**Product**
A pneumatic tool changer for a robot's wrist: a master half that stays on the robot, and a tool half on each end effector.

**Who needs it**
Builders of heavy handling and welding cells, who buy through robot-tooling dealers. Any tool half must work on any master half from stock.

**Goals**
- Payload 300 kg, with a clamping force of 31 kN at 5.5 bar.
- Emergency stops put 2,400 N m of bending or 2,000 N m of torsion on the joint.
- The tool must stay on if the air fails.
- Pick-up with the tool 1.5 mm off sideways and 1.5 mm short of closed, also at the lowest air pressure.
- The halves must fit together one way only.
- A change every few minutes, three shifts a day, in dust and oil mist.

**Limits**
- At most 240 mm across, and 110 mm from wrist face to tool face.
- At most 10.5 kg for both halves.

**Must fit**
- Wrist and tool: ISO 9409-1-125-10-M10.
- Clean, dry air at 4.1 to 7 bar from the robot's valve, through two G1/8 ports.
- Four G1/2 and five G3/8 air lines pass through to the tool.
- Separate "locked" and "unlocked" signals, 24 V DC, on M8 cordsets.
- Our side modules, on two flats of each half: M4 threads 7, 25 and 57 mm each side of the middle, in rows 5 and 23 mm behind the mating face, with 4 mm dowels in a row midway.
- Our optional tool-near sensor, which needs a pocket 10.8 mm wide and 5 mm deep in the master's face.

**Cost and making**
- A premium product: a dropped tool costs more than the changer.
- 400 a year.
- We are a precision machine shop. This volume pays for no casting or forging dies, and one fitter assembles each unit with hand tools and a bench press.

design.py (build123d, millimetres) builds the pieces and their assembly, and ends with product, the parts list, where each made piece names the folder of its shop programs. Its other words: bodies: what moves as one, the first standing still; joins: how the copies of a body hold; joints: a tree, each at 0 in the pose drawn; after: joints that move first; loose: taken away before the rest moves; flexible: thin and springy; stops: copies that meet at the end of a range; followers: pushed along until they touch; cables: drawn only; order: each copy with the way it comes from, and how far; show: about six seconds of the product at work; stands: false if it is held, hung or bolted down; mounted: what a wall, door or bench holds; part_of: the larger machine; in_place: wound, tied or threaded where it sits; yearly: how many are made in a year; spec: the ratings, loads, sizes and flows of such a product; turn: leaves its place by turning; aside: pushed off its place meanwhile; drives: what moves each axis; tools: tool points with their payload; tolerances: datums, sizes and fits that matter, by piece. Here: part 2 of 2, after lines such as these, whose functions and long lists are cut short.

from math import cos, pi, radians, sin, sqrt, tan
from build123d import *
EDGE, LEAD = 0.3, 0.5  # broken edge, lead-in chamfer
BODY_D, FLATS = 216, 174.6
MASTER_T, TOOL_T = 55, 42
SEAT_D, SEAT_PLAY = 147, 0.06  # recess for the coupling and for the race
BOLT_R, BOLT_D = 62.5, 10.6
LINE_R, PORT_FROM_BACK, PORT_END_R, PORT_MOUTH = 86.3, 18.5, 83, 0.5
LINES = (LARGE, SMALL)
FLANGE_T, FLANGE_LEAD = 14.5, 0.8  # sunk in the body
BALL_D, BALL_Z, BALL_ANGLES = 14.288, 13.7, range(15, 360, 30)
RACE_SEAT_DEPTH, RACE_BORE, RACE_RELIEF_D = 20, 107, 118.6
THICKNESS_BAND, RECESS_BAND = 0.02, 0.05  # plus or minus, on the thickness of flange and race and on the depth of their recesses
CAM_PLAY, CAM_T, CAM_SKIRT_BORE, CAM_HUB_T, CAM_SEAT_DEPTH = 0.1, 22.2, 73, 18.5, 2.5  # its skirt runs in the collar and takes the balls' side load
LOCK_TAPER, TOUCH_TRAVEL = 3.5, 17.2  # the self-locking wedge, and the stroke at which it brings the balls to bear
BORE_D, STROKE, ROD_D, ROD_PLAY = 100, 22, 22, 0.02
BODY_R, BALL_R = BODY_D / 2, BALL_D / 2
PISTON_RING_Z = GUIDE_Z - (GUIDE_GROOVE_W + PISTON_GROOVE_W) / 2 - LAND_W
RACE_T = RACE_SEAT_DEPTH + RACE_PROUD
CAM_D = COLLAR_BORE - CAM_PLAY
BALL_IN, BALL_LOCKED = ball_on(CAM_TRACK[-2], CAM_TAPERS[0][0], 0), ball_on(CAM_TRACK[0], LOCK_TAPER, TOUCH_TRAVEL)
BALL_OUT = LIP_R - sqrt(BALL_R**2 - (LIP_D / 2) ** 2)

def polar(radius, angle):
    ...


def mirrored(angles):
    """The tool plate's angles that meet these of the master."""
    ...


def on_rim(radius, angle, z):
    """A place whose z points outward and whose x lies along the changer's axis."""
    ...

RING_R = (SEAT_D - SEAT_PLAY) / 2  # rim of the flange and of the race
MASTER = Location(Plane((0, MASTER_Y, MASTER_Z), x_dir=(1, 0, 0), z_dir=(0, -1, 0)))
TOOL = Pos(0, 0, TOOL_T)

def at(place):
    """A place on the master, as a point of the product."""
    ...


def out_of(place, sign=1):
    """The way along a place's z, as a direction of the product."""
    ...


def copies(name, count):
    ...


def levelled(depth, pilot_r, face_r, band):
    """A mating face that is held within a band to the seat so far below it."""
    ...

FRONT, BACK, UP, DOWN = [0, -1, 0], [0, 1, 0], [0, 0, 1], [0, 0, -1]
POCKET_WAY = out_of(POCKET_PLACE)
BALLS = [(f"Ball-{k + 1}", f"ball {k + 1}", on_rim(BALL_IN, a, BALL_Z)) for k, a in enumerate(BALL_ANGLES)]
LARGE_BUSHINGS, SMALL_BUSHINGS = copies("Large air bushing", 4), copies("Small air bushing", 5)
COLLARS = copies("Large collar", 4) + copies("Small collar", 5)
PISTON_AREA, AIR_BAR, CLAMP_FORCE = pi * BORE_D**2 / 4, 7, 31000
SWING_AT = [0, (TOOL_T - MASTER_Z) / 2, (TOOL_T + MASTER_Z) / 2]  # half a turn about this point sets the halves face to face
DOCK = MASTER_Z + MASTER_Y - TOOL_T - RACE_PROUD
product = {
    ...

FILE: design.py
    "joins": [
        *([c, "Tool body-1", "press"] for c in ("Round bushing-1", "Slotted bushing-1", "Sensor target-1", "Clocking dowel-1")),
        *([c, "Master body-1", "press"] for c in ("Pin seat-1", "Pin seat-2", "Clocking dowel-2", "Wrist dowel-1", *LARGE_BUSHINGS, *SMALL_BUSHINGS)),
        *([collar, bushing, "press"] for collar, bushing in zip(COLLARS, LARGE_BUSHINGS + SMALL_BUSHINGS)),
    ],
    "joints": [
        # No axis of the changer: the tool plate lies in its stand and the robot brings the master to it. This is that move, seen from the master
        {"name": "dock", "type": "turn-slide", "on": "master", "moves": "tool plate", "at": SWING_AT, "axis": BACK, "about": [0, 1, 1],
         "range": {"turn": [0, 180], "slide": [0, DOCK]}, "after": {"dock.turn": 180}, "loose": True},
        {"name": "lock", "type": "slide", "on": "master", "moves": "piston", "at": at(Pos(0, 0, PISTON_RING_Z)), "axis": FRONT, "range": [0, STROKE]},
        *({"name": joint, "type": "slide", "on": "master", "moves": joint, "at": at(place), "axis": out_of(place), "range": [0, BALL_OUT - BALL_IN]} for _, joint, place in BALLS),
    ],
    # The far stop is met only without a tool plate. With one, the balls bear on the race from TOUCH_TRAVEL, and the give of the steel lets the
    # wedge run on: to 19.4 at 5.5 bar, 19 at 4.1 bar, 19.8 at 7 bar. The faces of flange and race are each ground to height over gauge balls,
    # within 0.01, and the balls are of one sort, so that any tool plate locks on any master.
    "stops": [{"joint": "lock", "at": 0, "between": ["Piston-1", "Rear cover-1"]},
              {"joint": "lock", "at": STROKE, "between": ["Piston-1", "Male coupling-1"]}],
    # The balls have no springs and needn't follow the cam back: the race pushes them in, and grease keeps them there
    "followers": [{"joint": joint, "between": [copy, "Cam-1"], "toward": -1} for copy, joint, _ in BALLS],
    # Thrust on the locking stroke at 5.5 and at 7 bar; it takes 0.1 s. Tracks and balls run in MoS2 grease, with a friction of 0.12 at most.
    # The locking taper holds without air and takes 1.4 kN to free. If it is shaken back, the balls drop into the valley, 0.46 under the crest.
    "drives": [{"joint": "lock", "by": ["Master body-1", "Piston-1"], "rated": round(0.55 * PISTON_AREA, -1), "peak": round(0.7 * PISTON_AREA, -1), "speed": 10 * STROKE}],
    "tools": [{"on": "Tool body-1", "at": [0, 0, 0], "payload_kg": 300}],
    # Electrics: one rail, 24 V DC at 0.25 A at most, from a fused output of the robot's controller. Each sensor is a sealed unit whose own male
    # M8 connector takes one of the robot's female cordsets: pin 1 plus, pin 3 minus, pin 4 to the controller's input. No lead lies in the changer.
    # The unlock sensor is on up to a stroke of 0.6; the balls stay clear of the race up to 1.15.
    # The lock sensor is on from 17.9, where the wedge already clamps with 5 kN, to 21. With a missed tool or a worn wedge the vane runs past it:
    # both signals are then off, which the controller takes as a fault, as it does signals that disagree with the valve (crossed cordsets).
    # The drive is air: the robot's 5/2 valve feeds the two G1/8 ports, and its stop circuit watches pressure and sensors.
    "cables": [],
    "order": [
        {"put": ["Tool body-1"]},
        {"put": ["Round bushing-1", "Slotted bushing-1", "Sensor target-1", "Clocking dowel-1"], "from": UP, "travel": 35},
        {"put": ["Race-1"], "from": UP, "travel": 30},
        {"put": copies("Race screw", 12), "from": DOWN, "travel": 45},
        {"group": "coupling", "steps": [
            {"put": ["Male coupling-1"]},
            {"put": ["Rod seal-1"], "from": BACK, "travel": 15},
            {"put": ["Face seal-1"], "from": BACK, "travel": 15}]},
        {"group": "piston", "steps": [
            {"put": ["Piston-1"]},
            {"put": ["Piston seal-1"], "from": BACK, "travel": 15},
            {"put": ["Guide ring-1"], "in_place": "opened"}]},
        {"group": "cover", "steps": [
            {"put": ["Rear cover-1"]},
            {"put": ["Face seal-2"], "from": FRONT, "travel": 10}]},
        {"group": "master", "steps": [
            {"put": ["Master body-1"]},
            {"put": ["Pin seat-1", "Pin seat-2", "Clocking dowel-2"], "from": FRONT, "travel": 30},
            {"put": ["@coupling"], "from": FRONT, "travel": 30},
            {"put": copies("Coupling screw", 4), "from": FRONT, "travel": 55},
            {"put": ["@piston"], "from": BACK, "travel": 60},
            *({"put": [copy], "path": [out_of(place, -BALL_D), [0, -30, 0]]} for copy, _, place in BALLS),
            {"put": ["Cam-1"], "from": FRONT, "travel": 45, "aside": {copy: out_of(place, BALL_OUT - BALL_IN - 0.05) for copy, _, place in BALLS}},
            {"put": ["Cam screw-1"], "from": FRONT, "travel": 65},  # to 80 N m, against a key in the piston's back
            {"put": ["Wrist dowel-1"], "from": BACK, "travel": 25},
            {"put": ["@cover"], "from": BACK, "travel": 25},
            {"put": copies("Cover screw", 4), "from": BACK, "travel": 30},
            {"put": copies("Pin stud", 2), "from": FRONT, "travel": 55},
            {"put": copies("Alignment pin", 2), "from": FRONT, "travel": 45},
            {"put": LARGE_BUSHINGS + SMALL_BUSHINGS, "from": FRONT, "travel": 45},
            {"put": COLLARS, "from": FRONT, "travel": 45},
            {"put": copies("Sensor seal", 2), "from": POCKET_WAY, "travel": 45},
            {"put": copies("Proximity sensor", 2), "from": POCKET_WAY, "travel": 65},
            {"put": copies("Sensor screw", 4), "from": POCKET_WAY, "travel": 45},
            {"put": ["Test plug-1"], "from": FRONT, "travel": 40}]},
        {"put": ["@master"], "from": UP, "travel": 60},  # onto the robot's wrist, clear of the tool plate
    ],
    # These keep the race proud at every size that the pieces may have. The cam's locking taper is ground in one profile with its skirt.
    "tolerances": {
        "Master body": levelled(FLANGE_T, SEAT_D / 2, (LINE_R + BODY_R) / 2, RECESS_BAND),
        "Tool body": levelled(RACE_SEAT_DEPTH, SEAT_D / 2, (LINE_R + BODY_R) / 2, RECESS_BAND),
        "Male coupling": levelled(FLANGE_T, RING_R, BOLT_R, THICKNESS_BAND),
        "Race": levelled(RACE_T, RING_R, BOLT_R, THICKNESS_BAND),
        "Cam": {"features": [{"at": [CAM_D / 2, 0, 1 - CAM_T], "size": "js6"}]},
    },
    "show": [
        {"move": {"lock": STROKE}, "seconds": 0.7},
        {"move": {"lock": 0}, "seconds": 0.5},
        {"move": {"dock.turn": 180}, "seconds": 1.4},
        {"move": {"dock.slide": DOCK}, "seconds": 1.1},
        {"move": {"lock": TOUCH_TRAVEL}, "seconds": 1},
        {"move": {"lock": 0}, "seconds": 0.6},
        {"move": {"dock.slide": DOCK - 8}, "seconds": 0.7},
        {"move": {"dock.slide": DOCK / 2}, "seconds": 0.7},
    ],
    "spec": {
        "grams": 9600,
        "size": [BODY_D, None, None],
        "volts": 24,
        "mates": [["Master body-1", f"PCD {2 * BOLT_R:g}"], ["Tool body-1", f"PCD {2 * BOLT_R:g}"], ["Master body-1", "G1/8"],
                  *([body, thread] for body in ("Master body-1", "Tool body-1") for thread in ("G1/2", "G3/8"))],
        "loads": [{"on": "Race-1", "newtons": CLAMP_FORCE, "way": UP}, *({"in": copy, "bar": AIR_BAR} for copy in ("Master body-1", "Tool body-1", "Rear cover-1"))],
        "flows": [{"of": "air", "bar": AIR_BAR, "in": list((half * on_rim(BODY_R - 3, a, PORT_FROM_BACK - thickness)).position),
                   "out": list((half * Pos(*polar(LINE_R, a), -1)).position), "bore": line["passage_d"] - LEAD}
                  for line in LINES for half, thickness, angles in ((MASTER, MASTER_T, line["angles"]), (TOOL, TOOL_T, mirrored(line["angles"]))) for a in angles],
    },
}
